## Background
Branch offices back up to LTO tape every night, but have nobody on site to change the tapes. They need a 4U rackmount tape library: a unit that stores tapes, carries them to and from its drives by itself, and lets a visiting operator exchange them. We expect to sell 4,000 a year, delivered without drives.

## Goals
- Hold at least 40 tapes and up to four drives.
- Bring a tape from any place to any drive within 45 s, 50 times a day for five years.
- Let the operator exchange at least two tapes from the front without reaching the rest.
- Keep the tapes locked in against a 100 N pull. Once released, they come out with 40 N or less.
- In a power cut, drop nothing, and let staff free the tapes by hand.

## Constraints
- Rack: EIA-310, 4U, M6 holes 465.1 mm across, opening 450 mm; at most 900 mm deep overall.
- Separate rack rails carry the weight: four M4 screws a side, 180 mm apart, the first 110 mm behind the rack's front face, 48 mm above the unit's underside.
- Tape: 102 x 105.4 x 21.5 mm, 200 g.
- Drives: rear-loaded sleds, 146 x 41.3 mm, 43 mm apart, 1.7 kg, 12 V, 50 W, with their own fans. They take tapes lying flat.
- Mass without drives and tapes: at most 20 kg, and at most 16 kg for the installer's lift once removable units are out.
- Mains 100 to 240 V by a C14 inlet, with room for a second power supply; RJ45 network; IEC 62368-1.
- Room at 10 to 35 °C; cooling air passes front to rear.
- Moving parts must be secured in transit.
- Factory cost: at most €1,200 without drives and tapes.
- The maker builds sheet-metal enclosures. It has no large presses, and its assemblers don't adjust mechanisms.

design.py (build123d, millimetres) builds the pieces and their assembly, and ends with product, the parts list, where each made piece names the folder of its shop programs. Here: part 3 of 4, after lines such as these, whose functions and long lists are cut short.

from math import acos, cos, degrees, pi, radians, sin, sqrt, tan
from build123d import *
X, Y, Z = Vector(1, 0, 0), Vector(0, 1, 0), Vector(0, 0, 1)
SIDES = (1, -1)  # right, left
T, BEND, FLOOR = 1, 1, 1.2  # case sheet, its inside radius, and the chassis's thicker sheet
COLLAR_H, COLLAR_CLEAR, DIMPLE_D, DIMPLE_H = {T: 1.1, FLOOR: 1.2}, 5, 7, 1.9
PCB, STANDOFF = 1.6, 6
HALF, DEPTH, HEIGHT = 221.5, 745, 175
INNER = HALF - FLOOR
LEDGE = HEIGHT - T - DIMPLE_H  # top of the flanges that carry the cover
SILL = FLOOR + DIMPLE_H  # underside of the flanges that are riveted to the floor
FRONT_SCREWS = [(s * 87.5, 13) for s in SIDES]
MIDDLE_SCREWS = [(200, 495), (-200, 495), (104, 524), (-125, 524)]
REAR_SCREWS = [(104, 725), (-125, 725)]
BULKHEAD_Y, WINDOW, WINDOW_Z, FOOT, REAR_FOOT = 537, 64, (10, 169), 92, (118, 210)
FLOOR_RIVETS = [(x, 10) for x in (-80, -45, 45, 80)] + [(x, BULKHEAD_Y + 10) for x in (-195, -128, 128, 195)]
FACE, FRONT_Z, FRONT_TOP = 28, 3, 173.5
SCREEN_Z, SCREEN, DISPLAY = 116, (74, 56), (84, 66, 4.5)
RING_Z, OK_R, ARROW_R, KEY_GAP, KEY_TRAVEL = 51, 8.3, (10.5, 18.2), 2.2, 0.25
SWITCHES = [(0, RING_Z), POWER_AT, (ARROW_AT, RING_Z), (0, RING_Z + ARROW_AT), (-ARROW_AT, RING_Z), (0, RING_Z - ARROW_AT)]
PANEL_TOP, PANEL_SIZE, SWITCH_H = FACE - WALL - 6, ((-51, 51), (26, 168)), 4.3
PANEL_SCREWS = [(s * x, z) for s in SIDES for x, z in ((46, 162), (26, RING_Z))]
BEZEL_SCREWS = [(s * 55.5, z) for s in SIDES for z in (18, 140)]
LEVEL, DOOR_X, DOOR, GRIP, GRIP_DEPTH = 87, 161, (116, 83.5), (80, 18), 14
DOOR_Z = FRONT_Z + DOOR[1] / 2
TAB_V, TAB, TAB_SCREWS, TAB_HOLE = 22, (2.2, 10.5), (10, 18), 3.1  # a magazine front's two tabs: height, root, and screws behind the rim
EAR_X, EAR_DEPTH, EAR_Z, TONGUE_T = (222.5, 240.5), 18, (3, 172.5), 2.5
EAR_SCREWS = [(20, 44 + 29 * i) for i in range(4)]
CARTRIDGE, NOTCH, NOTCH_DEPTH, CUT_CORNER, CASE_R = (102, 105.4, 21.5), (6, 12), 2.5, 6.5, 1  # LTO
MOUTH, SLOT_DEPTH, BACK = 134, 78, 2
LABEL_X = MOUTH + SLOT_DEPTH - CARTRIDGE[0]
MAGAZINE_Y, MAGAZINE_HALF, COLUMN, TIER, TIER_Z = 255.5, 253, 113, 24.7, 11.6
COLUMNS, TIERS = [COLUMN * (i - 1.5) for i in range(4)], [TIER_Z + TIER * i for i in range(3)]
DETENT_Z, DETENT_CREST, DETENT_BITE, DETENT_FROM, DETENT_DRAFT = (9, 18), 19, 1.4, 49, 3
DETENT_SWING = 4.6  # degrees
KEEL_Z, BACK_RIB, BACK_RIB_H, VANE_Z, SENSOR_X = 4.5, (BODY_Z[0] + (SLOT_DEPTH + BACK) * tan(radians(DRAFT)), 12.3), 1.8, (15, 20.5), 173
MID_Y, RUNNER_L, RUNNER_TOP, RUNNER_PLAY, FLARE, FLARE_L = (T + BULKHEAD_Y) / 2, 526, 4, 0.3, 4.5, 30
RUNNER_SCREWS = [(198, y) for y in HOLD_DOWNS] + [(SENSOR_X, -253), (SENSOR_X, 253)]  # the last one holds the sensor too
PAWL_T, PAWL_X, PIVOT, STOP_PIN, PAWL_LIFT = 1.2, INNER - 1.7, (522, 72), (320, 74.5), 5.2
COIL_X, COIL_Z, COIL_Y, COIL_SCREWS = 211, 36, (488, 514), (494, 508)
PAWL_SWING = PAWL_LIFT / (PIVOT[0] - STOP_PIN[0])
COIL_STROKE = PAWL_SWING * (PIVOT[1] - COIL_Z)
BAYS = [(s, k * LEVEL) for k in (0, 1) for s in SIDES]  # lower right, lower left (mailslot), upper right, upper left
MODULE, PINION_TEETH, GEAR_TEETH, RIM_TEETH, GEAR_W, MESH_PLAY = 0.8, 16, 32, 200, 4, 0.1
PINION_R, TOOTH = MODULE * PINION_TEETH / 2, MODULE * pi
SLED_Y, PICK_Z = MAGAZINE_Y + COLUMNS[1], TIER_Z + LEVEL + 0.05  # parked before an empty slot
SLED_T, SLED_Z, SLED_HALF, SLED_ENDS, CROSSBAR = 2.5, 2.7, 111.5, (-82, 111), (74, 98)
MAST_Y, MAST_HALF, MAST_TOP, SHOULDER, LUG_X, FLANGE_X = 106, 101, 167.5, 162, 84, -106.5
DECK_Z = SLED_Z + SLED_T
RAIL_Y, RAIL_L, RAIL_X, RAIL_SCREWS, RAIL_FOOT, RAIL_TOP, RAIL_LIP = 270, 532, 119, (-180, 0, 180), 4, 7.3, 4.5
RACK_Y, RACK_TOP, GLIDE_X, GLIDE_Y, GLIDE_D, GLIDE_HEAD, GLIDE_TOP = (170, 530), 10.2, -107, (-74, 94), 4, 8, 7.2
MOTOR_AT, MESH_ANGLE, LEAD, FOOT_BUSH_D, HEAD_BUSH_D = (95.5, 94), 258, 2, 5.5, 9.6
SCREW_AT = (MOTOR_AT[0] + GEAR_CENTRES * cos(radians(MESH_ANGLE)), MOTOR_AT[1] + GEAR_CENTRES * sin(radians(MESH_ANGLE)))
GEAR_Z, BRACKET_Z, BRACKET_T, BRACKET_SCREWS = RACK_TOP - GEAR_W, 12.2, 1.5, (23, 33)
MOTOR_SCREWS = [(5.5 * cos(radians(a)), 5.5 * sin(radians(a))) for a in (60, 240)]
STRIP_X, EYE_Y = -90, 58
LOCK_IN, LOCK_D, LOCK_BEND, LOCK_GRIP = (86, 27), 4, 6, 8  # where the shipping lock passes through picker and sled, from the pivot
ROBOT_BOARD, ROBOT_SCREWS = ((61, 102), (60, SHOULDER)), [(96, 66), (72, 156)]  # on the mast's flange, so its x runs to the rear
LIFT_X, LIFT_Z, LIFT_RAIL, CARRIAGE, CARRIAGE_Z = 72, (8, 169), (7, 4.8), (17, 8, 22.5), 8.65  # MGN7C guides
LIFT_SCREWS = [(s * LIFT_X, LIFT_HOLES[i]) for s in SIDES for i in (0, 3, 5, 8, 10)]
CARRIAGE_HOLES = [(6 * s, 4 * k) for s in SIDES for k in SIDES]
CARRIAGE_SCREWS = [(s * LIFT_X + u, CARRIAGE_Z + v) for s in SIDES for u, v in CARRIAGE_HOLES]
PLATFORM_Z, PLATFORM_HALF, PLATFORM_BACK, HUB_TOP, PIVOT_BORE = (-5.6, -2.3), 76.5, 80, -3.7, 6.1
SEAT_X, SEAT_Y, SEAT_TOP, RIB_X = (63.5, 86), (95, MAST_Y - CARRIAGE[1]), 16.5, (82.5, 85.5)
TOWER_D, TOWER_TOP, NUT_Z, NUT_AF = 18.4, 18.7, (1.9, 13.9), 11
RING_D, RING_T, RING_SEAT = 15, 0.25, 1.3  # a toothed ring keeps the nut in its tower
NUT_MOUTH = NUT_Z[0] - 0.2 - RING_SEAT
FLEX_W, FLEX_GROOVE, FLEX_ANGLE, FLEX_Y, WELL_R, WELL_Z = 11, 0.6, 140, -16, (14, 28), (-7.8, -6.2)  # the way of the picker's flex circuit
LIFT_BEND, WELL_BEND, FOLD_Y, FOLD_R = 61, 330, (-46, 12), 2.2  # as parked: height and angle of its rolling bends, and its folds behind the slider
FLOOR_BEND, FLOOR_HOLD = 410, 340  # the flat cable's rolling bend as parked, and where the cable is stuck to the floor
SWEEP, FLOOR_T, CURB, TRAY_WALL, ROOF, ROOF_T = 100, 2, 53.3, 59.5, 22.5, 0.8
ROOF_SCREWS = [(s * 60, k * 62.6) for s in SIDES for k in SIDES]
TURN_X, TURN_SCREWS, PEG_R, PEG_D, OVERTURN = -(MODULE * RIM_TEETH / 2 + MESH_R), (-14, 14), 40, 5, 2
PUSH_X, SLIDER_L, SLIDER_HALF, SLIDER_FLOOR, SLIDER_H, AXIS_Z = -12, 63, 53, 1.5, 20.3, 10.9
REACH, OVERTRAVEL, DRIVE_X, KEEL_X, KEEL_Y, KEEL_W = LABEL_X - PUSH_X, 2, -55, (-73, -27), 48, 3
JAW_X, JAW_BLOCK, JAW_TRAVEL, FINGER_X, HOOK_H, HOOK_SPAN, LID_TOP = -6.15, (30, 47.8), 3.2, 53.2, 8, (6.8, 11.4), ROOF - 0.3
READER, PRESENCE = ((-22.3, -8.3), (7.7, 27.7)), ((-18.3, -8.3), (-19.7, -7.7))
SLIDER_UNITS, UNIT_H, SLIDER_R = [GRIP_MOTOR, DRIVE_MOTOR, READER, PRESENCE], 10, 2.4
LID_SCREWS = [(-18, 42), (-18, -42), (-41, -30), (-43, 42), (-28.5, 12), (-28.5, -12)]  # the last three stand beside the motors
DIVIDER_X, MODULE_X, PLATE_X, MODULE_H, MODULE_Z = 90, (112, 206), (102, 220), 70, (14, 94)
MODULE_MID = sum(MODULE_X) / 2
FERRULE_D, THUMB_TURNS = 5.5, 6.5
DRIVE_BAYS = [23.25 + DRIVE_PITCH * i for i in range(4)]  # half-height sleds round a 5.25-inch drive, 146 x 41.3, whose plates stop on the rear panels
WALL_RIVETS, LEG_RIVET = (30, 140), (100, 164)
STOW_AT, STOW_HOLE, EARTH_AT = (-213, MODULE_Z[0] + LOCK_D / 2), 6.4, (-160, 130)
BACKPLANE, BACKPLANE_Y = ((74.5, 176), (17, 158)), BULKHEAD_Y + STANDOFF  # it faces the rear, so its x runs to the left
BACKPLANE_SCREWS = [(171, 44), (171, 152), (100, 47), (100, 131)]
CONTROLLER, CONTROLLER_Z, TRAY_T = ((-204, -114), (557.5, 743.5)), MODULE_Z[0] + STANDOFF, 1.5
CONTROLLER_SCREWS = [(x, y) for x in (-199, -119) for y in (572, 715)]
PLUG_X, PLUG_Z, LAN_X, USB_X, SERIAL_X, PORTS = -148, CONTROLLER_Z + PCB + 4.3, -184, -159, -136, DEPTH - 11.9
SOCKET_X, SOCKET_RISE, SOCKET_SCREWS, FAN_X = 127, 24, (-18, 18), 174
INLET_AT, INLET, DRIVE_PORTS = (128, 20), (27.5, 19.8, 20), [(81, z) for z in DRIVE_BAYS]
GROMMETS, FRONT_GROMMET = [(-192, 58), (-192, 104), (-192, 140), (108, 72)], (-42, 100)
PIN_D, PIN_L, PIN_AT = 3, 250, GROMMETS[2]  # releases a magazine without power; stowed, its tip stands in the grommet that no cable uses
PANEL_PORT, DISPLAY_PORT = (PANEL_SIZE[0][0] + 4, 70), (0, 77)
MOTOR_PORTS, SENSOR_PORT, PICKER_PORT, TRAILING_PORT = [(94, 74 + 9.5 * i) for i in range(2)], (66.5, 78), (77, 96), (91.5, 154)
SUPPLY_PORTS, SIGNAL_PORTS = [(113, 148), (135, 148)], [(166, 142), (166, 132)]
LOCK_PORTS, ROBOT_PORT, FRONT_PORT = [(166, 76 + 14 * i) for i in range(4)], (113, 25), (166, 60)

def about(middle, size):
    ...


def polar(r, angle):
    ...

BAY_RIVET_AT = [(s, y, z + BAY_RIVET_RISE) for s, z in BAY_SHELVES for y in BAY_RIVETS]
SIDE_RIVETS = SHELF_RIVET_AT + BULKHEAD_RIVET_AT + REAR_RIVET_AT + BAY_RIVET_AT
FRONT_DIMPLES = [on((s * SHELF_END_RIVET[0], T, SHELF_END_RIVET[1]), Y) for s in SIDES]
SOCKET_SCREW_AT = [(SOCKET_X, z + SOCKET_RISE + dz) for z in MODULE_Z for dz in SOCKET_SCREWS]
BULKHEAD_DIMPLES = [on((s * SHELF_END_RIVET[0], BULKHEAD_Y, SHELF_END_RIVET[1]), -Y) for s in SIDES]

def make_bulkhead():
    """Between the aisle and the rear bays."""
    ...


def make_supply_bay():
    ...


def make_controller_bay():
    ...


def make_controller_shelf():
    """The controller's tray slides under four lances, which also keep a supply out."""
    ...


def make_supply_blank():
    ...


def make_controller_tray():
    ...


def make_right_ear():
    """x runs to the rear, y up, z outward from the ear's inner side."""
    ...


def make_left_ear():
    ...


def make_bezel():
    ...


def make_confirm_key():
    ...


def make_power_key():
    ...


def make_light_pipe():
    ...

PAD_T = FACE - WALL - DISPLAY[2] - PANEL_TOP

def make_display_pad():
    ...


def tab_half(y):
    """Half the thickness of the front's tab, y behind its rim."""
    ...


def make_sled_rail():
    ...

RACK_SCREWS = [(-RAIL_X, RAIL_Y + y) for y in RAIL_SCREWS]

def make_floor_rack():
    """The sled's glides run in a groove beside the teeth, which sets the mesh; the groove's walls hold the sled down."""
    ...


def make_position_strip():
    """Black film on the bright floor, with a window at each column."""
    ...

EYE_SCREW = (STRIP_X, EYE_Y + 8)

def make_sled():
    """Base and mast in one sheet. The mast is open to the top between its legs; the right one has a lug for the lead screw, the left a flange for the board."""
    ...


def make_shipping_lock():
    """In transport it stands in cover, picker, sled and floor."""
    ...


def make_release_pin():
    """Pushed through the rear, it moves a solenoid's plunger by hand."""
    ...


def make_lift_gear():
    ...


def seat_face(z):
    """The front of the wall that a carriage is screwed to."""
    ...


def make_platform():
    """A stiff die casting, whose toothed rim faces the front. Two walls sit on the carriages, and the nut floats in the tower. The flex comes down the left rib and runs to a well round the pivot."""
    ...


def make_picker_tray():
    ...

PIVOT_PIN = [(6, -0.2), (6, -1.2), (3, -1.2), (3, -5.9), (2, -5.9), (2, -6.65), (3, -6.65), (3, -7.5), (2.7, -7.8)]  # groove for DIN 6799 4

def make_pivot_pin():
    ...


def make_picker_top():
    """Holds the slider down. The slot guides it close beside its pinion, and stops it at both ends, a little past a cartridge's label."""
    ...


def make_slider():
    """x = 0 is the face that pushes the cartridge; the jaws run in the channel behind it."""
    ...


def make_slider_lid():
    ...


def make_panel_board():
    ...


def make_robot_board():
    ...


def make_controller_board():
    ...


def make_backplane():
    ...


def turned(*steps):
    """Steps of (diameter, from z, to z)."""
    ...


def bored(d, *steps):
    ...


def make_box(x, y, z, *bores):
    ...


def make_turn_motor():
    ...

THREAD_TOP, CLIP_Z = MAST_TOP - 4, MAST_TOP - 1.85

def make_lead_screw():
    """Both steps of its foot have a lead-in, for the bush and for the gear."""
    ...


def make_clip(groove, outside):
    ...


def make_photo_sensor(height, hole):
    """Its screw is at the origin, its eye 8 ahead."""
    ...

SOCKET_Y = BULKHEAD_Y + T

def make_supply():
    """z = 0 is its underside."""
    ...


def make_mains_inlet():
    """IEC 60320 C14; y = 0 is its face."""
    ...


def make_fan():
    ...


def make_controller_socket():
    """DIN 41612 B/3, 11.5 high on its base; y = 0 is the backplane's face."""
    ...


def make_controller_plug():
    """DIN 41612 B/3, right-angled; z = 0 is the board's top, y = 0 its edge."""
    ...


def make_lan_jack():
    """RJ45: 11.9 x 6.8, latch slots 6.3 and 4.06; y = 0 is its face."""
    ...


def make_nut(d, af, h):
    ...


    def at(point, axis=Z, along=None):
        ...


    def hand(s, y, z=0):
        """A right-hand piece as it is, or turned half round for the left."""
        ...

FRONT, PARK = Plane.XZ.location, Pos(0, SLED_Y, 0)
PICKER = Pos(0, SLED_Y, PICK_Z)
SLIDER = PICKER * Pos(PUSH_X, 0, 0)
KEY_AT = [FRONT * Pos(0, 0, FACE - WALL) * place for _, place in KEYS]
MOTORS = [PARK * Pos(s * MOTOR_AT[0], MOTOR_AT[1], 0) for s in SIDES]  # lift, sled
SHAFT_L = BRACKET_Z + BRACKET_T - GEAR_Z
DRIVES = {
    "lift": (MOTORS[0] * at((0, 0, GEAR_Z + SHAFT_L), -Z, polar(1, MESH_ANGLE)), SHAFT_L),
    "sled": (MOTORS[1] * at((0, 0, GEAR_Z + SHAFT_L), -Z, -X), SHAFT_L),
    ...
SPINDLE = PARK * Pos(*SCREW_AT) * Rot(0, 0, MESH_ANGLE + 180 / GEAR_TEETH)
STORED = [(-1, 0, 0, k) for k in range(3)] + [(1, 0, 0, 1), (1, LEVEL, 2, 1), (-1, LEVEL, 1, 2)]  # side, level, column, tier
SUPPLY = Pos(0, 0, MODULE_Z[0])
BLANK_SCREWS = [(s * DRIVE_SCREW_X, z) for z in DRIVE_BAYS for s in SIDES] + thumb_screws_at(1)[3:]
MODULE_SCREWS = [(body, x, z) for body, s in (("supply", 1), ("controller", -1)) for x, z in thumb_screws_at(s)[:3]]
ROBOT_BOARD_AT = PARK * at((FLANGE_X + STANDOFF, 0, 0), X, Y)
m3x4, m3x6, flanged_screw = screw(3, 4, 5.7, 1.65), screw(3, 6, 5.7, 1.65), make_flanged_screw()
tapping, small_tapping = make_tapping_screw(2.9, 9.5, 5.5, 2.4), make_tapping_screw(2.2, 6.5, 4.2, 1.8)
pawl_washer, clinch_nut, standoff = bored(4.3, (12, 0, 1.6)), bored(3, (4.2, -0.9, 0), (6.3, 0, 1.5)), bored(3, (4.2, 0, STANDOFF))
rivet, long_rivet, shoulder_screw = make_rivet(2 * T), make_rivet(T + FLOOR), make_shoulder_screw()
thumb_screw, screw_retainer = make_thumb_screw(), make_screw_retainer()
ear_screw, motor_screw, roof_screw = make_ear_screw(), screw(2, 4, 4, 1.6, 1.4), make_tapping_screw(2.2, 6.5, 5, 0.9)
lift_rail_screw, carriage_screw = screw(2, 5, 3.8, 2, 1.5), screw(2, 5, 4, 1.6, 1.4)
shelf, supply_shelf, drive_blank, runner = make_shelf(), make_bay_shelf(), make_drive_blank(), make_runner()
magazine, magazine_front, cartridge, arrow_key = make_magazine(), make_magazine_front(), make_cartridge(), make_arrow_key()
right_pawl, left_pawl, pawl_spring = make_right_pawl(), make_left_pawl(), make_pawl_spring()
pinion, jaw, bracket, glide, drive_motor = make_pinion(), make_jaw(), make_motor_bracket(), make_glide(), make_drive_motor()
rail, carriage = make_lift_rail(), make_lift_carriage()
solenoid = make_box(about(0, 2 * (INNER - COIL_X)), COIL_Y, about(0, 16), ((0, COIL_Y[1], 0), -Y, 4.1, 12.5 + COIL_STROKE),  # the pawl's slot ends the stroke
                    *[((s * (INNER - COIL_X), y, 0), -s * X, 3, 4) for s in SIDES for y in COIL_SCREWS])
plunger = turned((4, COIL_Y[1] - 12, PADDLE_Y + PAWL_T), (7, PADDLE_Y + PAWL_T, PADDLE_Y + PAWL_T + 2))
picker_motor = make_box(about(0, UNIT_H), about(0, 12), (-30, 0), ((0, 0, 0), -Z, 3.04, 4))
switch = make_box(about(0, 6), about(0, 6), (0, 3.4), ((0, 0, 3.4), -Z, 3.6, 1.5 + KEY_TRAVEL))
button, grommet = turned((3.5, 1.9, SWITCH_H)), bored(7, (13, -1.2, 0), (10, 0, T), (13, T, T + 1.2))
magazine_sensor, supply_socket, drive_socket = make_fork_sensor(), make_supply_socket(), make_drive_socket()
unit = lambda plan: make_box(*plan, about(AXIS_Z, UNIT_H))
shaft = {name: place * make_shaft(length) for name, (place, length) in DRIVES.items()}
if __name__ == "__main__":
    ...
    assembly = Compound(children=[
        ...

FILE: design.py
        make_bulkhead(),  # Bulkhead-1
        make_supply_bay(),  # Supply bay-1
        make_controller_bay(),  # Controller bay-1
        *[hand(s, MID_Y, LEVEL) * shelf for s in SIDES],  # Shelf
        *[Pos(0, 0, z) * supply_shelf for z in MODULE_Z],  # Bay shelf
        Pos(0, 0, MODULE_Z[0]) * make_controller_shelf(),  # Controller shelf-1
        *[at((s * HALF, y, z), s * X) * long_rivet for s, y, z in SIDE_RIVETS],  # Side rivet
        *[Pos(x, y, SILL + T) * long_rivet for x, y in FLOOR_RIVETS],  # Floor rivet
        *[place.offset(DIMPLE_H + T).location * rivet for place in FRONT_DIMPLES + BULKHEAD_DIMPLES],  # Shelf rivet
        *[at((s * LEG_RIVET[0], BULKHEAD_Y, LEG_RIVET[1]), -Y) * rivet for s in SIDES],  # Bulkhead rivet
        *[at((s * DIVIDER_X, y, z), -s * X) * rivet for s, y, z in BAY_RIVET_AT],  # Divider rivet
        *[Pos(x, y, LEDGE + T) * m3x4 for x, y in FRONT_SCREWS + MIDDLE_SCREWS + REAR_SCREWS],  # Cover screw
        at((EAR_X[0], 0, 0), X, Y) * make_right_ear(),  # Right ear-1
        at((-EAR_X[0], 0, 0), -X, -Y) * make_left_ear(),  # Left ear-1
        *[at((s * (HALF + TONGUE_T), y, z), s * X) * ear_screw for s in SIDES for y, z in EAR_SCREWS],  # Ear screw
        *[at((x, BULKHEAD_Y, z), Y) * grommet for x, z in GROMMETS] + [at((FRONT_GROMMET[0], 0, FRONT_GROMMET[1]), Y) * grommet],  # Grommet

        FRONT * make_bezel(),  # Bezel-1
        KEY_AT[0] * make_confirm_key(),  # Confirm key-1
        KEY_AT[1] * make_power_key(),  # Power key-1
        *[place * arrow_key for place in KEY_AT[2:]],  # Arrow key
        FRONT * make_light_pipe(),  # Light pipe-1
        FRONT * Pos(0, SCREEN_Z, PANEL_TOP + PAD_T) * make_box(about(0, DISPLAY[0]), about(0, DISPLAY[1]), (0, DISPLAY[2])),  # Display-1
        FRONT * Pos(0, SCREEN_Z, PANEL_TOP) * make_display_pad(),  # Display pad-1
        FRONT * Pos(0, 0, PANEL_TOP - PCB) * make_panel_board(),  # Panel board-1
        *[FRONT * Pos(*p, PANEL_TOP) * switch for p in SWITCHES],  # Key switch
        *[FRONT * Pos(*p, PANEL_TOP) * button for p in SWITCHES],  # Key switch button
        *[at((x, PCB - PANEL_TOP, z), Y) * small_tapping for x, z in PANEL_SCREWS],  # Panel screw
        *[at((x, T, z), Y) * tapping for x, z in BEZEL_SCREWS],  # Bezel screw

        *[hand(s, MAGAZINE_Y, up) * at((MOUTH, 0, 0), X, Y) * magazine for s, up in BAYS],  # Magazine
        *[FRONT * Pos(s * DOOR_X, DOOR_Z + up) * magazine_front for s, up in BAYS],  # Magazine front

        *[at((s * (DOOR_X - tab_half(y)), y, DOOR_Z + up + k * TAB_V), -s * X) * tapping for s, up in BAYS for k in SIDES for y in TAB_SCREWS],  # Front screw
        *[hand(s, MAGAZINE_Y + COLUMNS[i], TIERS[k] + up) * Pos(LABEL_X, 0) * cartridge for s, up, i, k in STORED] + [SLIDER * cartridge],  # Cartridge
        *[hand(s, MID_Y, up) * runner for s, up in BAYS],  # Runner
        *[Pos(s * x, MID_Y + y, RUNNER_TOP + up) * flanged_screw for s, up in BAYS for x, y in RUNNER_SCREWS[:-1]],  # Runner screw
        *[Pos(s * SENSOR_X, MID_Y + RUNNER_SCREWS[-1][1], RUNNER_TOP + up) * magazine_sensor for s, up in BAYS],  # Magazine sensor
        *[Pos(s * SENSOR_X, MID_Y + RUNNER_SCREWS[-1][1], RUNNER_TOP + 2 + up) * m3x6 for s, up in BAYS],  # Sensor screw
        *[Pos(0, 0, up) * right_pawl for up in (0, LEVEL)],  # Right pawl
        *[Pos(0, 0, up) * left_pawl for up in (0, LEVEL)],  # Left pawl
        *[at((s * INNER, y, z + up), -s * X) * pawl_washer for s, up in BAYS for y, z in (PIVOT, STOP_PIN)],  # Pawl washer
        *[at((s * (PAWL_X - PAWL_T - 0.1), y, z + up), -s * X) * shoulder_screw for s, up in BAYS for y, z in (PIVOT, STOP_PIN)],  # Pawl screw
        *[at((s * COIL_X, COIL_Y[1], COIL_Z + up), Y) * pawl_spring for s, up in BAYS],  # Pawl spring
        *[Pos(s * COIL_X, 0, COIL_Z + up) * solenoid for s, up in BAYS],  # Solenoid
        *[at((s * COIL_X, 0, COIL_Z + up), Y) * plunger for s, up in BAYS],  # Solenoid plunger
        *[at((s * HALF, y, COIL_Z + up), s * X) * flanged_screw for s, up in BAYS for y in COIL_SCREWS],  # Solenoid screw

        Pos(0, RAIL_Y) * make_sled_rail(),  # Sled rail-1
        *[Pos(RAIL_X, RAIL_Y + y, RAIL_FOOT) * flanged_screw for y in RAIL_SCREWS],  # Rail screw
        make_floor_rack(),  # Floor rack-1
        *[Pos(*p, RAIL_FOOT) * flanged_screw for p in RACK_SCREWS],  # Rack screw
        Pos(STRIP_X, 0, FLOOR) * make_position_strip(),  # Position strip-1
        PARK * make_sled(),  # Sled-1
        *[PARK * Pos(GLIDE_X, y) * glide for y in GLIDE_Y],  # Glide
        PARK * Pos(*EYE_SCREW, DECK_Z) * make_photo_sensor(4, 2.2),  # Position sensor-1
        PARK * Pos(*EYE_SCREW, DECK_Z + 2) * motor_screw,  # Position sensor screw-1
        *[place * bracket for place in MOTORS],  # Motor bracket
        *[PARK * at((s * MOTOR_AT[0], MAST_Y - BRACKET_T, z), -Y) * clinch_nut for s in SIDES for z in BRACKET_SCREWS],  # Bracket nut
        *[PARK * at((s * MOTOR_AT[0], MAST_Y + SLED_T, z), Y) * m3x6 for s in SIDES for z in BRACKET_SCREWS],  # Bracket screw
        MOTORS[0] * at((0, 0, GEAR_Z + SHAFT_L), -Z, X) * drive_motor,  # Lift motor-1
        MOTORS[1] * at((0, 0, GEAR_Z + SHAFT_L), -Z, X) * drive_motor,  # Sled motor-1
        *[place * at((*p, BRACKET_Z), -Z) * motor_screw for place in MOTORS for p in MOTOR_SCREWS],  # Motor screw
        PICKER * at((TURN_X, 0, 0), -Z, X) * make_turn_motor(),  # Turn motor-1
        DRIVES["slider"][0] * picker_motor,  # Slider motor-1
        DRIVES["grip"][0] * picker_motor,  # Grip motor-1
        shaft["lift"],  # Lift motor shaft-1
        shaft["sled"],  # Sled motor shaft-1
        shaft["turn"],  # Turn motor shaft-1
        shaft["slider"],  # Slider motor shaft-1
        shaft["grip"],  # Grip motor shaft-1
        *[place * Pos(0, 0, length - GEAR_W) * pinion for place, length in DRIVES.values()],  # Pinion
        SPINDLE * make_lead_screw(),  # Lead screw-1
        SPINDLE * Pos(0, 0, GEAR_Z) * make_lift_gear(),  # Lift gear-1
        PICKER * Pos(*SCREW_AT, NUT_Z[0]) * make_nut(8, NUT_AF, NUT_Z[1] - NUT_Z[0]),  # Lead nut-1
        SPINDLE * Pos(0, 0, DECK_Z) * bored(4, (FOOT_BUSH_D, -2.25, 0), (9.5, 0, 0.75)),  # Foot bush-1
        SPINDLE * Pos(0, 0, MAST_TOP) * bored(8.04, (13, -0.8, 0), (HEAD_BUSH_D, 0, SLED_T), (10.4, SLED_T, SLED_T + 0.6)),  # Head bush-1
        PARK * Pos(*SCREW_AT, CLIP_Z + 0.03) * make_clip(6, 12),  # Thrust clip-1
        *[PARK * Pos(s * LIFT_X, MAST_Y) * rail for s in SIDES],  # Lift rail
        *[PARK * at((x, MAST_Y - 2.5, z), -Y) * lift_rail_screw for x, z in LIFT_SCREWS],  # Lift rail screw
        *[PICKER * Pos(s * LIFT_X, MAST_Y, CARRIAGE_Z) * carriage for s in SIDES],  # Lift carriage
        *[PICKER * at((x, seat_face(z), z), -Y) * carriage_screw for x, z in CARRIAGE_SCREWS],  # Carriage screw
        PICKER * Pos(*SCREW_AT, NUT_MOUTH + RING_SEAT - RING_T) * bored(9, (RING_D, 0, RING_T)),  # Tower ring-1
        PICKER * make_platform(),  # Platform-1
        PICKER * make_picker_tray(),  # Picker tray-1
        PICKER * make_pivot_pin(),  # Pivot pin-1
        PICKER * Pos(0, 0, PIVOT_PIN[5][1] + 0.03) * make_clip(4, 9),  # Pivot clip-1
        *[PICKER * Pos(TURN_X, y, 7) * small_tapping for y in TURN_SCREWS],  # Turn motor screw
        PICKER * Pos(0, 0, ROOF) * make_picker_top(),  # Picker top-1
        *[PICKER * Pos(*p, ROOF + ROOF_T) * roof_screw for p in ROOF_SCREWS],  # Top screw
        SLIDER * make_slider(),  # Slider-1
        SLIDER * make_slider_lid(),  # Slider lid-1
        *[SLIDER * Pos(*p, SLIDER_H - 0.5) * small_tapping for p in LID_SCREWS],  # Lid screw
        *[SLIDER * at((JAW_X, 0, AXIS_Z), X, s * Y) * jaw for s in SIDES],  # Jaw
        SLIDER * unit(READER),  # Barcode reader-1
        SLIDER * unit(PRESENCE),  # Cartridge sensor-1
        ROBOT_BOARD_AT * make_robot_board(),  # Robot board-1
        *[ROBOT_BOARD_AT * Pos(*p, -STANDOFF) * standoff for p in ROBOT_SCREWS],  # Mast standoff
        *[ROBOT_BOARD_AT * Pos(*p, PCB) * m3x6 for p in ROBOT_SCREWS],  # Robot board screw

        at((0, BACKPLANE_Y, 0), Y, -X) * make_backplane(),  # Backplane-1
        *[at((-x, BULKHEAD_Y, z), Y) * standoff for x, z in BACKPLANE_SCREWS],  # Bulkhead standoff
        *[at((-x, BACKPLANE_Y + PCB, z), Y) * m3x6 for x, z in BACKPLANE_SCREWS],  # Backplane screw
        Pos(PLUG_X, BACKPLANE_Y + PCB, PLUG_Z) * make_controller_socket(),  # Controller socket-1
        *[Pos(-x, BACKPLANE_Y + PCB, z) * drive_socket for x, z in DRIVE_PORTS],  # Drive socket
        make_controller_tray(),  # Controller tray-1
        Pos(0, 0, CONTROLLER_Z) * make_controller_board(),  # Controller board-1
        *[Pos(*p, MODULE_Z[0]) * standoff for p in CONTROLLER_SCREWS],  # Tray standoff
        *[Pos(*p, CONTROLLER_Z + PCB) * m3x6 for p in CONTROLLER_SCREWS],  # Controller screw
        Pos(PLUG_X, CONTROLLER[1][0], CONTROLLER_Z + PCB) * make_controller_plug(),  # Controller plug-1
        Pos(LAN_X, DEPTH + T, CONTROLLER_Z + PCB) * make_lan_jack(),  # Network jack-1
        SUPPLY * make_supply(),  # Power supply-1
        SUPPLY * Pos(INLET_AT[0], DEPTH + TRAY_T, INLET_AT[1]) * make_mains_inlet(),  # Mains inlet-1
        SUPPLY * at((FAN_X, DEPTH, MODULE_H / 2), -Y, X) * make_fan(),  # Supply fan-1
        *[at((SOCKET_X, SOCKET_Y, z + SOCKET_RISE), Y, X) * supply_socket for z in MODULE_Z],  # Supply socket
        *[at((x, SOCKET_Y + 3, z), Y) * m3x6 for x, z in SOCKET_SCREW_AT],  # Socket screw
        *[Pos(0, DEPTH, z) * drive_blank for z in DRIVE_BAYS],  # Drive blank
        Pos(0, DEPTH, MODULE_Z[1]) * make_supply_blank(),  # Supply blank-1
        *[at((x, DEPTH + T, z), Y) * m3x4 for x, z in BLANK_SCREWS],  # Blank screw
        *[at((x, DEPTH, z), Y) * thumb_screw for _, x, z in MODULE_SCREWS],  # Thumb screw
        *[at((x, DEPTH, z), Y) * screw_retainer for _, x, z in MODULE_SCREWS],  # Screw retainer
        at((EARTH_AT[0], DEPTH - T, EARTH_AT[1]), Y) * turned((4, 0, 10)),  # Earth stud-1
        at((EARTH_AT[0], DEPTH, EARTH_AT[1]), Y) * bored(4.3, (8, 0, 0.5)),  # Earth washer-1
        at((EARTH_AT[0], DEPTH + 0.5, EARTH_AT[1]), Y) * make_nut(4, 7, 3.2),  # Earth nut-1
        at((STOW_AT[0], DEPTH - T, STOW_AT[1]), Y) * bored(LOCK_D - 0.2, (9, -1.2, 0), (STOW_HOLE, 0, T), (9, T, T + 1.2)),  # Lock grommet-1
        Pos(STOW_AT[0], DEPTH + 3 - HEIGHT, STOW_AT[1]) * make_shipping_lock(),  # Shipping lock-1
        at((PIN_AT[0], DEPTH - T, PIN_AT[1]), Y) * bored(PIN_D - 0.2, (9, -1.2, 0), (STOW_HOLE, 0, T), (9, T, T + 1.2)),  # Pin grommet-1
        Pos(PIN_AT[0], DEPTH + 25 - PIN_L, PIN_AT[1]) * make_release_pin(),  # Release pin-1
    ])

    def copies(piece, *numbers):
        """The names of a piece's copies: all up to one number, or those from the first number to the second."""
        return [f"{piece}-{n}" for n in range(numbers[0] if numbers[1:] else 1, numbers[-1] + 1)]

    def put(names, way=Z, travel=200, **more):
        return {"put": names if isinstance(names, list) else [names], **({} if "path" in more else {"from": way, "travel": travel}), **more}

    def group(name, *steps):
        return {"group": name, "steps": list(steps)}

    def made(material, finish, *names):
        return {n: {"folder": n.lower().replace(" ", "_"), "material": material, "finish": finish} for n in names}

    def bought(name, *names, **more):
        return {n: {"bought": name, **more} for n in names}

    def thread(male, d, pitch, start, end):
        return {"male": male, "d": d, "pitch": pitch, "from": start, "to": end}

    def motor(name, kind, grams, **more):
        return {**bought(kind, name, finish="steel", material="steel", grams=grams, **more), **bought(kind, name + " shaft", finish="steel", material="steel")}

    def joint(name, kind, base, point, axis, span=None, **more):
        return {"name": name, "type": kind, "on": base, "moves": name, "at": point, "axis": axis, **({"range": span} if span else {}), **more}

    GREY, ZINC, BLACK = "#77787c plastic", "zinc steel", "black plastic"
    MM_PER_DEG = radians(PINION_R)
    SLED_RUN = (T - SLED_ENDS[0] - SLED_Y, BULKHEAD_Y - SLED_ENDS[1] - SLED_Y)
    LIFT_RUN = (DECK_Z - PLATFORM_Z[0] - PICK_Z, MAST_TOP - TOWER_TOP - PICK_Z)
    TURN_RUN = (-OVERTURN, 180 + OVERTURN)
    LIFT_RATIO, TURN_RATIO = LEAD / 360 * PINION_TEETH / GEAR_TEETH, PINION_TEETH / RIM_TEETH
    PAWLS = ["Right pawl-1", "Left pawl-1", "Right pawl-2", "Left pawl-2"]
    KEY_NAMES = ["Confirm key-1", "Power key-1", *copies("Arrow key", 4)]
    BACKPLANE_SOCKETS = ["Controller socket-1", *copies("Drive socket", 4)]
    BAY_NUMBERS = list(enumerate(BAYS, 1))
    MOTOR_THREADS = [thread(False, 2, 0.4, (u, -v, 0), (u, -v, -4)) for u, v in MOTOR_SCREWS]
    SUPPLY_NAME = "power supply 100-240 V, 12 V 312 W, fused, with standby output, remote on, power good, ORing, C14 inlet and fan 60 x 25 12 V 3 W 26 CFM 70 Pa"
    MIDDLE, TOP_BAY = (0, SLED_Y, PICK_Z), DRIVE_BAYS[-1] - CARTRIDGE[2] / 2 - PICK_Z
    DETENT_X, DETENT_Y = COLUMNS[1] + CARTRIDGE[1] / 2, TIERS[0]

    def lock_steps(n, s):
        return [put(f"Runner-{n}", path=[Z * 1.5, -s * X, Z * 200]), put(copies("Runner screw", 4 * n - 3, 4 * n), Z, 10), put(f"Magazine sensor-{n}", Z, 30), put(f"Sensor screw-{n}", Z, 25),
                put(copies("Pawl washer", 2 * n - 1, 2 * n), -s * X, 10), put(PAWLS[n - 1], -s * X, 12), put(copies("Pawl screw", 2 * n - 1, 2 * n), -s * X, 10),
                put(f"Solenoid-{n}", -s * X, 20), put(copies("Solenoid screw", 2 * n - 1, 2 * n), s * X, 10), put(f"Pawl spring-{n}", -s * X, 15), put(f"Solenoid plunger-{n}", Y, 30)]

    def side_rivets(places):
        return [put([f"Side rivet-{SIDE_RIVETS.index(p) + 1}" for p in places if p[0] == s], s * X, 10) for s in SIDES]

    def screw_steps(*numbers):
        return [put([f"Screw retainer-{n}", f"Thumb screw-{n}"], Y, 10) for n in numbers]

    def drive_group(name, number, *more):
        way = DRIVES[name][0].z_axis.direction
        title = name.capitalize()
        return group(name + " drive", put([f"{title} motor-1", f"{title} motor shaft-1"]), *more, put(f"Pinion-{number}", way, 10))

    def magazine_steps(n, s, up):
        stored = [f"Cartridge-{i}" for i, place in enumerate(STORED, 1) if place[:2] == (s, up)]
        return [group(f"magazine {n}", put(f"Magazine-{n}"), put(f"Magazine front-{n}", -Y, 30), put(copies("Front screw", 4 * n - 3, 4 * n), -s * X, 40),
                      put(stored, -s * X, 90)),
                put(f"@magazine {n}", -Y, 520)]

    # Cables. Their plugs, their ties in mast and bulkhead, and the adhesive pads on floor, sled, picker and the left shelf's rim (100 apart) are not drawn
    def twin(d, *runs):
        """A go and a return lead side by side. runs: a body, the place that its points are measured from, and the points."""
        stops = [(body, (place * Pos(*p)).position) for body, place, *points in runs for p in points]
        legs = [b - a for (_, a), (_, b) in zip(stops, stops[1:])]
        ways = [max(both, key=abs).normalized() for both in zip(legs[:1] + legs, legs + legs[-1:])]
        return [{"d": d, "finish": finish, "through": [[body, point + X * s * d / 2, way] for (body, point), way in zip(stops, ways)]}
                for s, finish in zip(SIDES, ("red rubber", "black rubber"))]

    def fixed(*points):
        return "frame", Pos(), *points

    def to_backplane(port, rise=8):
        return fixed((-port[0], BACKPLANE_Y + PCB + rise, port[1]), (-port[0], BACKPLANE_Y + PCB, port[1]))

    def from_robot_board(port, rise=7):
        return "sled", ROBOT_BOARD_AT * Pos(*port, PCB), (0, 0, 0), (0, 0, rise)

    def through_grommet(n, shift=0, rise=0):
        return fixed(*[(GROMMETS[n][0] + shift, BULKHEAD_Y + y, GROMMETS[n][1] + rise) for y in (-5, 6)])

    def across(lane, z):
        """On the floor between the bulkhead and the drives, under the lowest cartridge; then up behind the backplane."""
        y = BULKHEAD_Y + T + lane
        return fixed((102, y + 2, 24), (96, y, z + 3), (86, y, z), (-86, y, z), (-96, y + 2, z + 2), (-101, y + 10, 22), (-101, y + 12, 50))

    def lock_cable(n, s, up, shift, *start):
        way = [fixed((130, 531, 78 + up / 3), (107, 528, 78 + up / 4)), through_grommet(3, shift), across(10, 2 + n + shift / 4)] if s > 0 else [through_grommet(n // 2 - 1, shift)]
        return twin(1, fixed(*[(s * x, y, z + up) for x, y, z in start]), *way, to_backplane(LOCK_PORTS[n - 1], 12))

    def picker_flex(lane, *end):
        """One pair of the flex circuit: a rolling loop beside the left rib, a second, curved one round the pivot in the platform's well, and the groove in the tray's floor."""
        y, rib, floor = PICKER_PORT[0] + lane, -RIB_X[1] - 0.4, -FLEX_GROOVE / 2
        groove = [polar(r, FLEX_ANGLE) + polar(lane, FLEX_ANGLE - 90) + Z * (PLATFORM_Z[1] + floor) for r in (98, 90, WELL_R[1])]
        low, high = WELL_Z[1] + 0.3, PLATFORM_Z[1]
        curve = lambda z, *angles: [polar(sum(WELL_R) / 2 - lane, a) + Z * z for a in angles]
        well = curve(low, *range(180, WELL_BEND + 1, 30)) + curve((low + high) / 2, WELL_BEND + 5) + curve(high, *range(WELL_BEND, 240, -30))
        return twin(0.4, from_robot_board((y, PICKER_PORT[1]), 1), ("sled", PARK, (-96, y, 88), (-96, y, LIFT_BEND), (-91, y, LIFT_BEND - 6), (rib, y, LIFT_BEND)),
                    ("lift", PICKER, (rib, y, 0), (rib, y, SEAT_TOP), (-84, y, SEAT_TOP + 0.6), (-82, y, SEAT_TOP), (-82, y, 0), *groove, *well),
                    ("turn", PICKER, *[(x, FLEX_Y + lane, z) for x, z in ((-12.5, high), (-14.5, -1), (-15.5, floor), (-72, floor), (-76, 3))]), *end)

    def into_slider(lane, plan):
        """Three folds behind the slider open out as it leaves."""
        (x, y), z, top = (sum(span) / 2 for span in plan), AXIS_Z + lane, AXIS_Z + UNIT_H / 2
        fold = lambda u, v, way: [(u - FOLD_R, v, z), (u, v + way * FOLD_R, z), (u + FOLD_R, v, z)]
        return [("turn", PICKER, (-75.4, -22, z), *fold(-73.2, FOLD_Y[0], -1), *fold(-68.8, FOLD_Y[1], 1)),
                ("slider", SLIDER, *fold(-52.4, FOLD_Y[0], -1), (-50, FLEX_Y - 3, z), (-47, FLEX_Y, z), (-43, FLEX_Y, z), (-42, -12, top + 2),
                 (-33, y - 3, top + 2), (x, y - 3, top + 2), (x, y - 2, top))]

    MOTOR_TOP, FRONT_X, FRONT_HOLE_Z, BEHIND = GEAR_Z + SHAFT_L + 42, *FRONT_GROMMET, MAST_Y + SLED_T + 0.8
    CABLES = [
        # Each supply has four leads of 3.3 mm2, and thin ones for standby, remote on and power good
        *[twin(3.2, fixed((SOCKET_X - 8, SOCKET_Y + 10, z + SOCKET_RISE + 3 * s), (106, SOCKET_Y + 10, z + SOCKET_RISE + 3 * s)), across(4.5 + 1.7 * s, 3.4 + 3.4 * k),
               to_backplane((u, v + 3 * s), 24)) for k, (z, (u, v)) in enumerate(zip(MODULE_Z, SUPPLY_PORTS)) for s in SIDES],
        *[twin(1, fixed((SOCKET_X - 8, SOCKET_Y + 10, z + SOCKET_RISE + 9), (106, SOCKET_Y + 10, z + SOCKET_RISE + 9)), across(8.8, 3 + 2 * k), to_backplane(port, 30))
          for k, (z, port) in enumerate(zip(MODULE_Z, SIGNAL_PORTS))],
        *[lock_cable(n, s, up, 2, (2 * COIL_X - INNER, 511, COIL_Z), (198, 516, COIL_Z + 4)) for n, (s, up) in BAY_NUMBERS],
        *[lock_cable(n, s, up, -2, (SENSOR_X, 518, 10), (SENSOR_X, 529, 20)) for n, (s, up) in BAY_NUMBERS],
        twin(2, fixed((PANEL_PORT[0], -PANEL_TOP, PANEL_PORT[1]), (-56, -PANEL_TOP - 1, PANEL_PORT[1] + 2), (-52, -10, 90), (FRONT_X, -4, FRONT_HOLE_Z), (FRONT_X, 4, FRONT_HOLE_Z),
                      (-60, 5, 94), (-104, 7, 92), (-120, 10, 92), (-122.5, 24, 92), (-122.5, 510, 92), (-121, 526, 96), (-128, 530, 102), (-160, 531, 104)),
             through_grommet(1, 0, 2), to_backplane(FRONT_PORT)),
        *[twin(1, fixed((x, -PANEL_TOP - 2, SCREEN_Z - DISPLAY[1] / 2), (x, -PANEL_TOP - 1.2, DISPLAY_PORT[1] + 3), (x, -PANEL_TOP, DISPLAY_PORT[1])))
          for x in (-1, 1)],  # the display's flat tail
        twin(0.6, from_robot_board(TRAILING_PORT, 1),
             ("sled", PARK, (-97, 92, SHOULDER + 1), (-90, 102, SHOULDER + 1), (-88, BEHIND, SHOULDER + 1), (-86, BEHIND, 150), (-86, BEHIND, 20), (-66, BEHIND, 10), (-58, 102, 7),
              (-50, 92, 6), (-40, 90, 6), (-40, 104, 8)),
             fixed((-40, FLOOR_BEND, 10.5), (-40, FLOOR_BEND + 5, 6), (-40, FLOOR_BEND, 2.4), (-40, FLOOR_HOLD, 2), (-46, FLOOR_HOLD - 6, 2), (-52, FLOOR_HOLD, 2),
                   (-52, 530, 2), (-52, 542, 2), (-60, 547, 2), (-105, 547, 2), (-ROBOT_PORT[0], 546, 10)), to_backplane(ROBOT_PORT, 1)),
        twin(1.4, from_robot_board(MOTOR_PORTS[0]), ("sled", PARK, (-90, 92, 64), (-MOTOR_AT[0], MOTOR_AT[1], MOTOR_TOP))),
        twin(1.4, from_robot_board(MOTOR_PORTS[1]),
             ("sled", PARK, (-91, 102, 62), (-100, 104, 56), (-104, 106, 54), (-101, BEHIND, 52), (-83, BEHIND, 46), (-80, BEHIND, 16), (-62, BEHIND, 8), (-52, 95, 6.2),
              (52, 95, 6.2), (62, BEHIND, 8), (80, BEHIND, 16), (83, BEHIND, 46), (101, BEHIND, 56), (104, 106, 58), (100, 100, 62), (*MOTOR_AT, MOTOR_TOP))),
        twin(1, from_robot_board(SENSOR_PORT), ("sled", PARK, (-96, 66, 56), (-96, 68, 20), (STRIP_X, EYE_Y + 2, DECK_Z + 4))),
        picker_flex(4, ("turn", PICKER, (-75.5, -9, 17), (TURN_X + 6, -4, 21.2), (TURN_X, 0, 20))),
        *[picker_flex(lane, *into_slider(lane, plan)) for lane, plan in zip((2, 0, -2, -4), SLIDER_UNITS)],
    ]

    product = {
        "name": "4U rackmount tape library",
        "yearly": 4000,
        "pieces": {
            **made("galvanised steel DX51D", "#b9c0bc zinc steel", "Chassis", "Cover", "Front wall", "Bulkhead", "Supply bay", "Controller bay", "Shelf", "Bay shelf", "Controller shelf",
                   "Drive blank", "Supply blank", "Controller tray", "Right pawl", "Left pawl", "Sled", "Motor bracket", "Picker top"),
            **made("aluminium A380", "#77787c paint", "Right ear", "Left ear"),
            **made("PC-ABS V0", GREY, "Bezel", "Magazine front"),
            **made("ABS", BLACK, "Arrow key", "Confirm key", "Runner"),
            **made("ABS", "#8c8d90 plastic", "Power key"),
            **made("PC", "clear", "Light pipe"),
            **made("foam", "black foam", "Display pad"),
            **made("PC-ABS V0", BLACK, "Magazine"),
            **made("PA6-GF30", BLACK, "Floor rack", "Picker tray"),
            **made("aluminium A380", "aluminium", "Platform"),
            **made("PA6", "#d8d2c0 plastic", "Jaw", "Lift gear"),
            **made("acetal (POM)", BLACK, "Sled rail", "Glide", "Slider", "Slider lid"),
            **made("sintered steel", "steel", "Pinion"),
            **made("PET", BLACK, "Position strip"),
            **made("stainless steel 303", "steel", "Pivot pin"),
            **made("stainless steel 304", "steel", "Pawl spring", "Shipping lock", "Release pin"),
            **made("FR4", "green plastic", "Panel board", "Robot board", "Controller board", "Backplane"),
            **bought("RIVET 3x2", "Shelf rivet", "Bulkhead rivet", "Divider rivet"),
            **bought("RIVET 3x2.2", "Side rivet", "Floor rivet"),
            **bought("ISO7380 M3x4", "Cover screw", "Blank screw", finish=ZINC),
            **bought("flanged button screw ISO 7380-2 M3x4", "Runner screw", "Solenoid screw", "Rail screw", "Rack screw", material="steel", finish=ZINC,
                     threads=[thread(True, 3, 0.5, (0, 0, 0), (0, 0, -4))]),
            **bought("ISO7380 M3x6", "Sensor screw", "Bracket screw", "Socket screw", "Robot board screw", "Backplane screw", "Controller screw", finish=ZINC),
            **bought("ISO4762 M2x5", "Lift rail screw"),
            **bought("ISO7045 M2x5", "Carriage screw"),
            **bought("STUD M4x10", "Earth stud"),  # for the braid to the rack
            **bought("toothed washer DIN 6797 A 4.3", "Earth washer", material="spring steel", finish=ZINC),
            **bought("ISO4032 M4", "Earth nut", finish=ZINC),
            **bought("ISO10642 M3x6", "Ear screw", finish=ZINC),
            **bought("ISO7045 M2x4", "Motor screw", "Position sensor screw"),
            **bought("TAPPING 2.9x9.5", "Bezel screw", "Front screw"),
            **bought("TAPPING 2.2x6.5", "Panel screw", "Turn motor screw", "Lid screw"),
            **bought("CLINCH M3", "Bracket nut"),
            **bought("STANDOFF M3x6", "Mast standoff", "Bulkhead standoff", "Tray standoff"),
            **bought("DIN6799 4", "Pivot clip"),
            **bought("DIN6799 6", "Thrust clip"),
            **bought("toothed push-in ring for a bore of 15", "Tower ring", material="spring steel", finish="blackened steel"),
            **bought("washer DIN 7349 4.3 x 12 x 1.6", "Pawl washer", material="steel", finish=ZINC),
            **bought("wafer-head screw for plastics 2.2 x 6.5", "Top screw", material="steel", finish=ZINC, threads=[thread(True, 2.2, -1, (0, 0, 0), (0, 0, -6.5))]),
            **bought("low-head shoulder screw M3, shoulder 4 x 3", "Pawl screw", material="steel", finish=ZINC, threads=[thread(True, 3, 0.5, (0, 0, -3), (0, 0, -6))]),
            **bought("clinch-in captive thumb screw M3", "Thumb screw", material="steel", finish=ZINC, threads=[thread(True, 3, 0.5, (0, 0, 1), (0, 0, -2.6))]),
            **bought("clinch-in captive thumb screw M3", "Screw retainer", material="steel", finish=ZINC),
            **bought("grommet 3.8 x 6.4 x 1", "Lock grommet", material="rubber", finish="black rubber"),
            **bought("grommet 2.8 x 6.4 x 1", "Pin grommet", material="rubber", finish="black rubber"),
            **bought("grommet 7 x 10 x 1", "Grommet", material="rubber", finish="black rubber"),
            **bought("LTO cartridge 102 x 105.4 x 21.5", "Cartridge", material="PC", finish="#7a2430 plastic", grams=200, prop=True),  # loaded in use, not at assembly
            **bought("display module 3.7 inch, SPI, 3.3 V 0.4 W", "Display", material="glass", finish="#0b0d12 plastic", grams=45),
            **bought("tact switch 6 x 6 x 4.3, 1.6 N", "Key switch", "Key switch button", material="PA6", finish=BLACK),
            **bought("pull solenoid 12 V 4 W, 5 N at 1.5 mm", "Solenoid", material="steel", finish=ZINC, grams=24,
                     threads=[thread(False, 3, 0.5, (s * (INNER - COIL_X), y, 0), (s * (INNER - COIL_X - 4), y, 0)) for s in SIDES for y in COIL_SCREWS]),
            **bought("pull solenoid 12 V 4 W, 5 N at 1.5 mm", "Solenoid plunger", material="steel", finish="steel"),
            **bought("reflective photo sensor 3.3 V 10 mA", "Position sensor", "Cartridge sensor", material="PC", finish=BLACK),
            **bought("slotted photo interrupter 3.3 V 10 mA, gap 5", "Magazine sensor", material="PC", finish=BLACK),
            **bought("barcode scan engine 3.3 V 0.4 W", "Barcode reader", material="PC", finish=BLACK, grams=4),
            **motor("Lift motor", "gear motor 16 mm 12 V 4 W, 1200 rpm, 20 Nmm, with encoder", 34, threads=MOTOR_THREADS),
            **motor("Sled motor", "gear motor 16 mm 12 V 4 W, 200 rpm, 110 Nmm, with encoder", 34, threads=MOTOR_THREADS),
            **motor("Turn motor", "flat gear motor 20 mm 12 V 2 W, 200 rpm, 45 Nmm, with encoder", 26),
            **motor("Slider motor", "micro gear motor 12 x 10, 12 V 2 W, 60 rpm, 180 Nmm, with encoder", 12),
            **motor("Grip motor", "micro gear motor 12 x 10, 12 V 1 W, 60 rpm, 120 Nmm, with encoder", 12),
            **bought("lead screw Tr8x2, machined ends", "Lead screw", material="stainless steel 304", finish="steel",
                     threads=[thread(True, 8, LEAD, (0, 0, RACK_TOP), (0, 0, THREAD_TOP))]),
            **bought("hexagon lead nut Tr8x2", "Lead nut", material="phosphor bronze", finish="bronze", threads=[thread(False, 8, LEAD, (0, 0, 0), (0, 0, NUT_Z[1] - NUT_Z[0]))]),
            **bought("flanged plain bush 4 x 5.5 x 3", "Foot bush", material="acetal (POM)", finish="dark grey plastic"),
            **bought("slit clip-in bush 8 x 9.6 for sheet of 2.5", "Head bush", material="acetal (POM)", finish="dark grey plastic"),
            **bought("miniature ball guide MGN7C, rail 161", "Lift rail", material="hardened stainless steel", finish="steel"),
            **bought("miniature ball guide MGN7C, rail 161", "Lift carriage", material="hardened stainless steel", finish="steel", grams=10,
                     threads=[thread(False, 2, 0.4, (u, -CARRIAGE[1], v), (u, 2.5 - CARRIAGE[1], v)) for u, v in CARRIAGE_HOLES]),
            **bought(SUPPLY_NAME, "Power supply", material="steel", finish=ZINC, grams=1250),  # only 12 V leaves it; its earthed case is screwed to the bay
            **bought(SUPPLY_NAME, "Mains inlet", material="PBT-GF30 V0", finish=BLACK),
            **bought(SUPPLY_NAME, "Supply fan", material="PBT-GF30", finish=BLACK, grams=60),
            **bought("blind-mate power socket 12 V 30 A with four signal contacts, float 1", "Supply socket", material="PBT-GF30 V0", finish=BLACK),
            **bought("blind-mate socket Micro-Fit BMI, 4 ways at 3 mm, 5 A", "Drive socket", material="PBT-GF30 V0", finish=BLACK),
            **bought("DIN 41612 B/3 socket, 20 ways, 2 A", "Controller socket", material="PBT-GF30 V0", finish="light grey plastic"),
            **bought("DIN 41612 B/3 plug, 20 ways, 2 A", "Controller plug", material="PBT-GF30 V0", finish="light grey plastic"),
            **bought("RJ45 jack with magnetics", "Network jack", material="PBT-GF30 V0", finish="nickel"),
        },
        "bodies": {
            "frame": ["Chassis-1"],
            **{f"magazine {n}": [f"Magazine-{n}", f"Magazine front-{n}", *copies("Front screw", 4 * n - 3, 4 * n),
                                 *[f"Cartridge-{i}" for i, place in enumerate(STORED, 1) if place[:2] == bay]] for n, bay in BAY_NUMBERS},
            **{f"pawl {n}": [PAWLS[n - 1]] for n, _ in BAY_NUMBERS},
            **{f"release {n}": [f"Solenoid plunger-{n}"] for n, _ in BAY_NUMBERS},
            **{f"key {n}": [name, f"Key switch button-{n}"] for n, name in enumerate(KEY_NAMES, 1)},  # a key only rests on its button
            "sled": ["Sled-1", "Position sensor-1", "Position sensor screw-1", *copies("Motor bracket", 2), *copies("Bracket nut", 4), *copies("Bracket screw", 4),
                     "Lift motor-1", "Sled motor-1", *copies("Motor screw", 4), "Foot bush-1", "Head bush-1", *copies("Lift rail", 2), *copies("Lift rail screw", 10),
                     *copies("Glide", 2), "Robot board-1", *copies("Mast standoff", 2), *copies("Robot board screw", 2)],
            "lead screw": ["Lead screw-1", "Lift gear-1", "Thrust clip-1"],
            # The nut floats sideways in its tower, the pivot pin is free in tray and platform, and the jaws alone hold the slider's cartridge
            "lift": ["Platform-1", "Lead nut-1", "Tower ring-1", *copies("Lift carriage", 2), *copies("Carriage screw", 8)],
            "turn": ["Picker tray-1", "Pivot pin-1", "Pivot clip-1", "Turn motor-1", *copies("Turn motor screw", 2), "Picker top-1", *copies("Top screw", 4)],
            "slider": ["Slider-1", "Slider lid-1", *copies("Lid screw", len(LID_SCREWS)), "Slider motor-1", "Grip motor-1", "Barcode reader-1", "Cartridge sensor-1", f"Cartridge-{len(STORED) + 1}"],
            "jaw 1": ["Jaw-1"],
            "jaw 2": ["Jaw-2"],
            **{f"{name} motor": [f"{name.capitalize()} motor shaft-1", f"Pinion-{n}"] for n, name in enumerate(DRIVES, 1)},
            "supply": ["Power supply-1", "Mains inlet-1", "Supply fan-1", *copies("Screw retainer", 3)],
            "controller": ["Controller tray-1", "Controller board-1", *copies("Tray standoff", 4), *copies("Controller screw", 4), "Controller plug-1", "Network jack-1",
                           *copies("Screw retainer", 4, 5)],
            **{f"thumb screw {n}": [f"Thumb screw-{n}"] for n in range(1, len(MODULE_SCREWS) + 1)},
        },
        "joins": [
            *[[f"{name.capitalize()} motor shaft-1", f"Pinion-{n}", "glue"] for n, name in enumerate(DRIVES, 1)],
            ["Lift gear-1", "Lead screw-1", "press"], ["Foot bush-1", "Sled-1", "press"], ["Head bush-1", "Sled-1", "snap"], ["Tower ring-1", "Platform-1", "press"],
            ["Earth stud-1", "Controller bay-1", "press"], ["Lock grommet-1", "Controller bay-1", "snap"], ["Shipping lock-1", "Lock grommet-1", "press"],
            ["Pin grommet-1", "Controller bay-1", "snap"], ["Release pin-1", "Pin grommet-1", "press"],
            *[[f"Screw retainer-{n}", {"supply": "Power supply-1", "controller": "Controller tray-1"}[body], "press"] for n, (body, _, _) in enumerate(MODULE_SCREWS, 1)],
            *[[f"Bracket nut-{n}", f"Motor bracket-{(n + 1) // 2}", "press"] for n in range(1, 5)],
            *[[name, sheet, "press"] for piece, count, sheet in (("Mast standoff", 2, "Sled-1"), ("Glide", 2, "Sled-1"), ("Bulkhead standoff", 4, "Bulkhead-1"),
                                                                 ("Tray standoff", 4, "Controller tray-1")) for name in copies(piece, count)],
            *[[name, "Panel board-1", "solder"] for name in copies("Key switch", 6)],
            *[[name, "Backplane-1", "solder"] for name in BACKPLANE_SOCKETS], ["Controller plug-1", "Controller board-1", "solder"], ["Network jack-1", "Controller board-1", "solder"],
            ["Position strip-1", "Chassis-1", "glue"], ["Display pad-1", "Panel board-1", "glue"],
            *[[f"Cartridge-{i}", f"Magazine-{BAYS.index(place[:2]) + 1}", "snap"] for i, place in enumerate(STORED, 1)],
        ],

        "joints": [
            # A magazine comes right out while its solenoid is held on; else the pawl catches the mailslot's lug
            *[joint(f"magazine {n}", "slide", "frame", (s * DOOR_X, 0, DOOR_Z + up), -Y, (0, 520), comes_out=True, after={f"release {n}": COIL_STROKE},
                    holds_by=[PAWLS[n - 1], f"Magazine-{n}"]) for n, (s, up) in BAY_NUMBERS],
            *[joint(f"pawl {n}", "hinge", "frame", (s * PAWL_X, PIVOT[0], PIVOT[1] + up), -X, (0, degrees(PAWL_SWING))) for n, (s, up) in BAY_NUMBERS],
            *[joint(f"release {n}", "slide", "frame", (s * COIL_X, COIL_Y[1], COIL_Z + up), -Y, (0, COIL_STROKE)) for n, (s, up) in BAY_NUMBERS],
            *[joint(f"key {n}", "slide", "frame", (x, -FACE, z), Y, (0, KEY_TRAVEL)) for n, (x, z) in enumerate(SWITCHES, 1)],
            joint("sled", "slide", "frame", (0, SLED_Y, SLED_Z), Y, SLED_RUN),
            joint("lead screw", "hinge", "sled", SPINDLE.position, Z),
            joint("lift", "slide", "sled", (0, SLED_Y + MAST_Y, PICK_Z), Z, LIFT_RUN, holds_by=["Lead nut-1", "Lead screw-1"]),
            joint("turn", "hinge", "lift", MIDDLE, Z, TURN_RUN),  # at the front column the wall leaves no room to turn, and the sled backs off first
            joint("slider", "slide", "turn", MIDDLE, X, (0, REACH)),  # here the cartridge meets the slot's back, with the overtravel to spare
            *[joint(f"jaw {n}", "slide", "slider", DRIVES["grip"][0].position, s * Y, (0, JAW_TRAVEL)) for n, s in enumerate(SIDES, 1)],
            *[joint(f"{name} motor", "hinge", base, DRIVES[name][0].position, axis, [v / ratio for v in run], **({"after": {"detent": DETENT_SWING}} if name == "slider" else {}))
              for name, base, axis, run, ratio in (
                ("lift", "sled", Z, LIFT_RUN, LIFT_RATIO), ("sled", "sled", Z, SLED_RUN, MM_PER_DEG), ("turn", "turn", Z, TURN_RUN, TURN_RATIO),
                ("slider", "slider", Y, (0, REACH), MM_PER_DEG), ("grip", "slider", X, (0, JAW_TRAVEL), MM_PER_DEG))],
            *[joint(name, "slide", "frame", (s * MODULE_MID, DEPTH, MODULE_Z[0]), Y, (0, 200), comes_out=True, after={f"thumb screw {n}": 360 * THUMB_TURNS for n in screws})
              for name, s, screws in (("supply", 1, (1, 2, 3)), ("controller", -1, (4, 5)))],
            # Off its thread, a thumb screw stays in its retainer and leaves with its unit
            *[joint(f"thumb screw {n}", "screw", "frame", (x, DEPTH, z), Y, (0, 360 * THUMB_TURNS), pitch=0.5, comes_out=True) for n, (_, x, z) in enumerate(MODULE_SCREWS, 1)],
        ],
        "couples": [
            {"follows": "sled", "drive": "sled motor", "ratio": MM_PER_DEG, "between": ["Floor rack-1", "Pinion-2"]},
            {"follows": "lead screw", "drive": "lift motor", "ratio": -PINION_TEETH / GEAR_TEETH, "between": ["Lift gear-1", "Pinion-1"]},
            {"follows": "lift", "drive": "lead screw", "ratio": -LEAD / 360, "between": ["Lead nut-1", "Lead screw-1"]},
            {"follows": "turn", "drive": "turn motor", "ratio": TURN_RATIO, "between": ["Platform-1", "Pinion-3"]},
            {"follows": "slider", "drive": "slider motor", "ratio": MM_PER_DEG, "between": ["Picker tray-1", "Pinion-4"]},
            *[{"follows": f"jaw {n}", "drive": "grip motor", "ratio": MM_PER_DEG, "between": [f"Jaw-{n}", "Pinion-5"]} for n in (1, 2)],
        ],
        "limbs": [{"name": "detent", "of": "Magazine-3", "at": (MOUTH + SLOT_DEPTH, MAGAZINE_Y + DETENT_X + 1.3, PICK_Z), "axis": -Z, "range": (0, DETENT_SWING),
                   "box": [(DETENT_X - 2, DETENT_Y + DETENT_Z[0] - 0.5, SLOT_DEPTH - DETENT_CREST - 5), (DETENT_X + 3, DETENT_Y + DETENT_Z[1] + 0.5, SLOT_DEPTH - 1)]}],
        "followers": [{"joint": f"pawl {n}", "between": [PAWLS[n - 1], f"Solenoid plunger-{n}"], "toward": -1} for n, _ in BAY_NUMBERS],
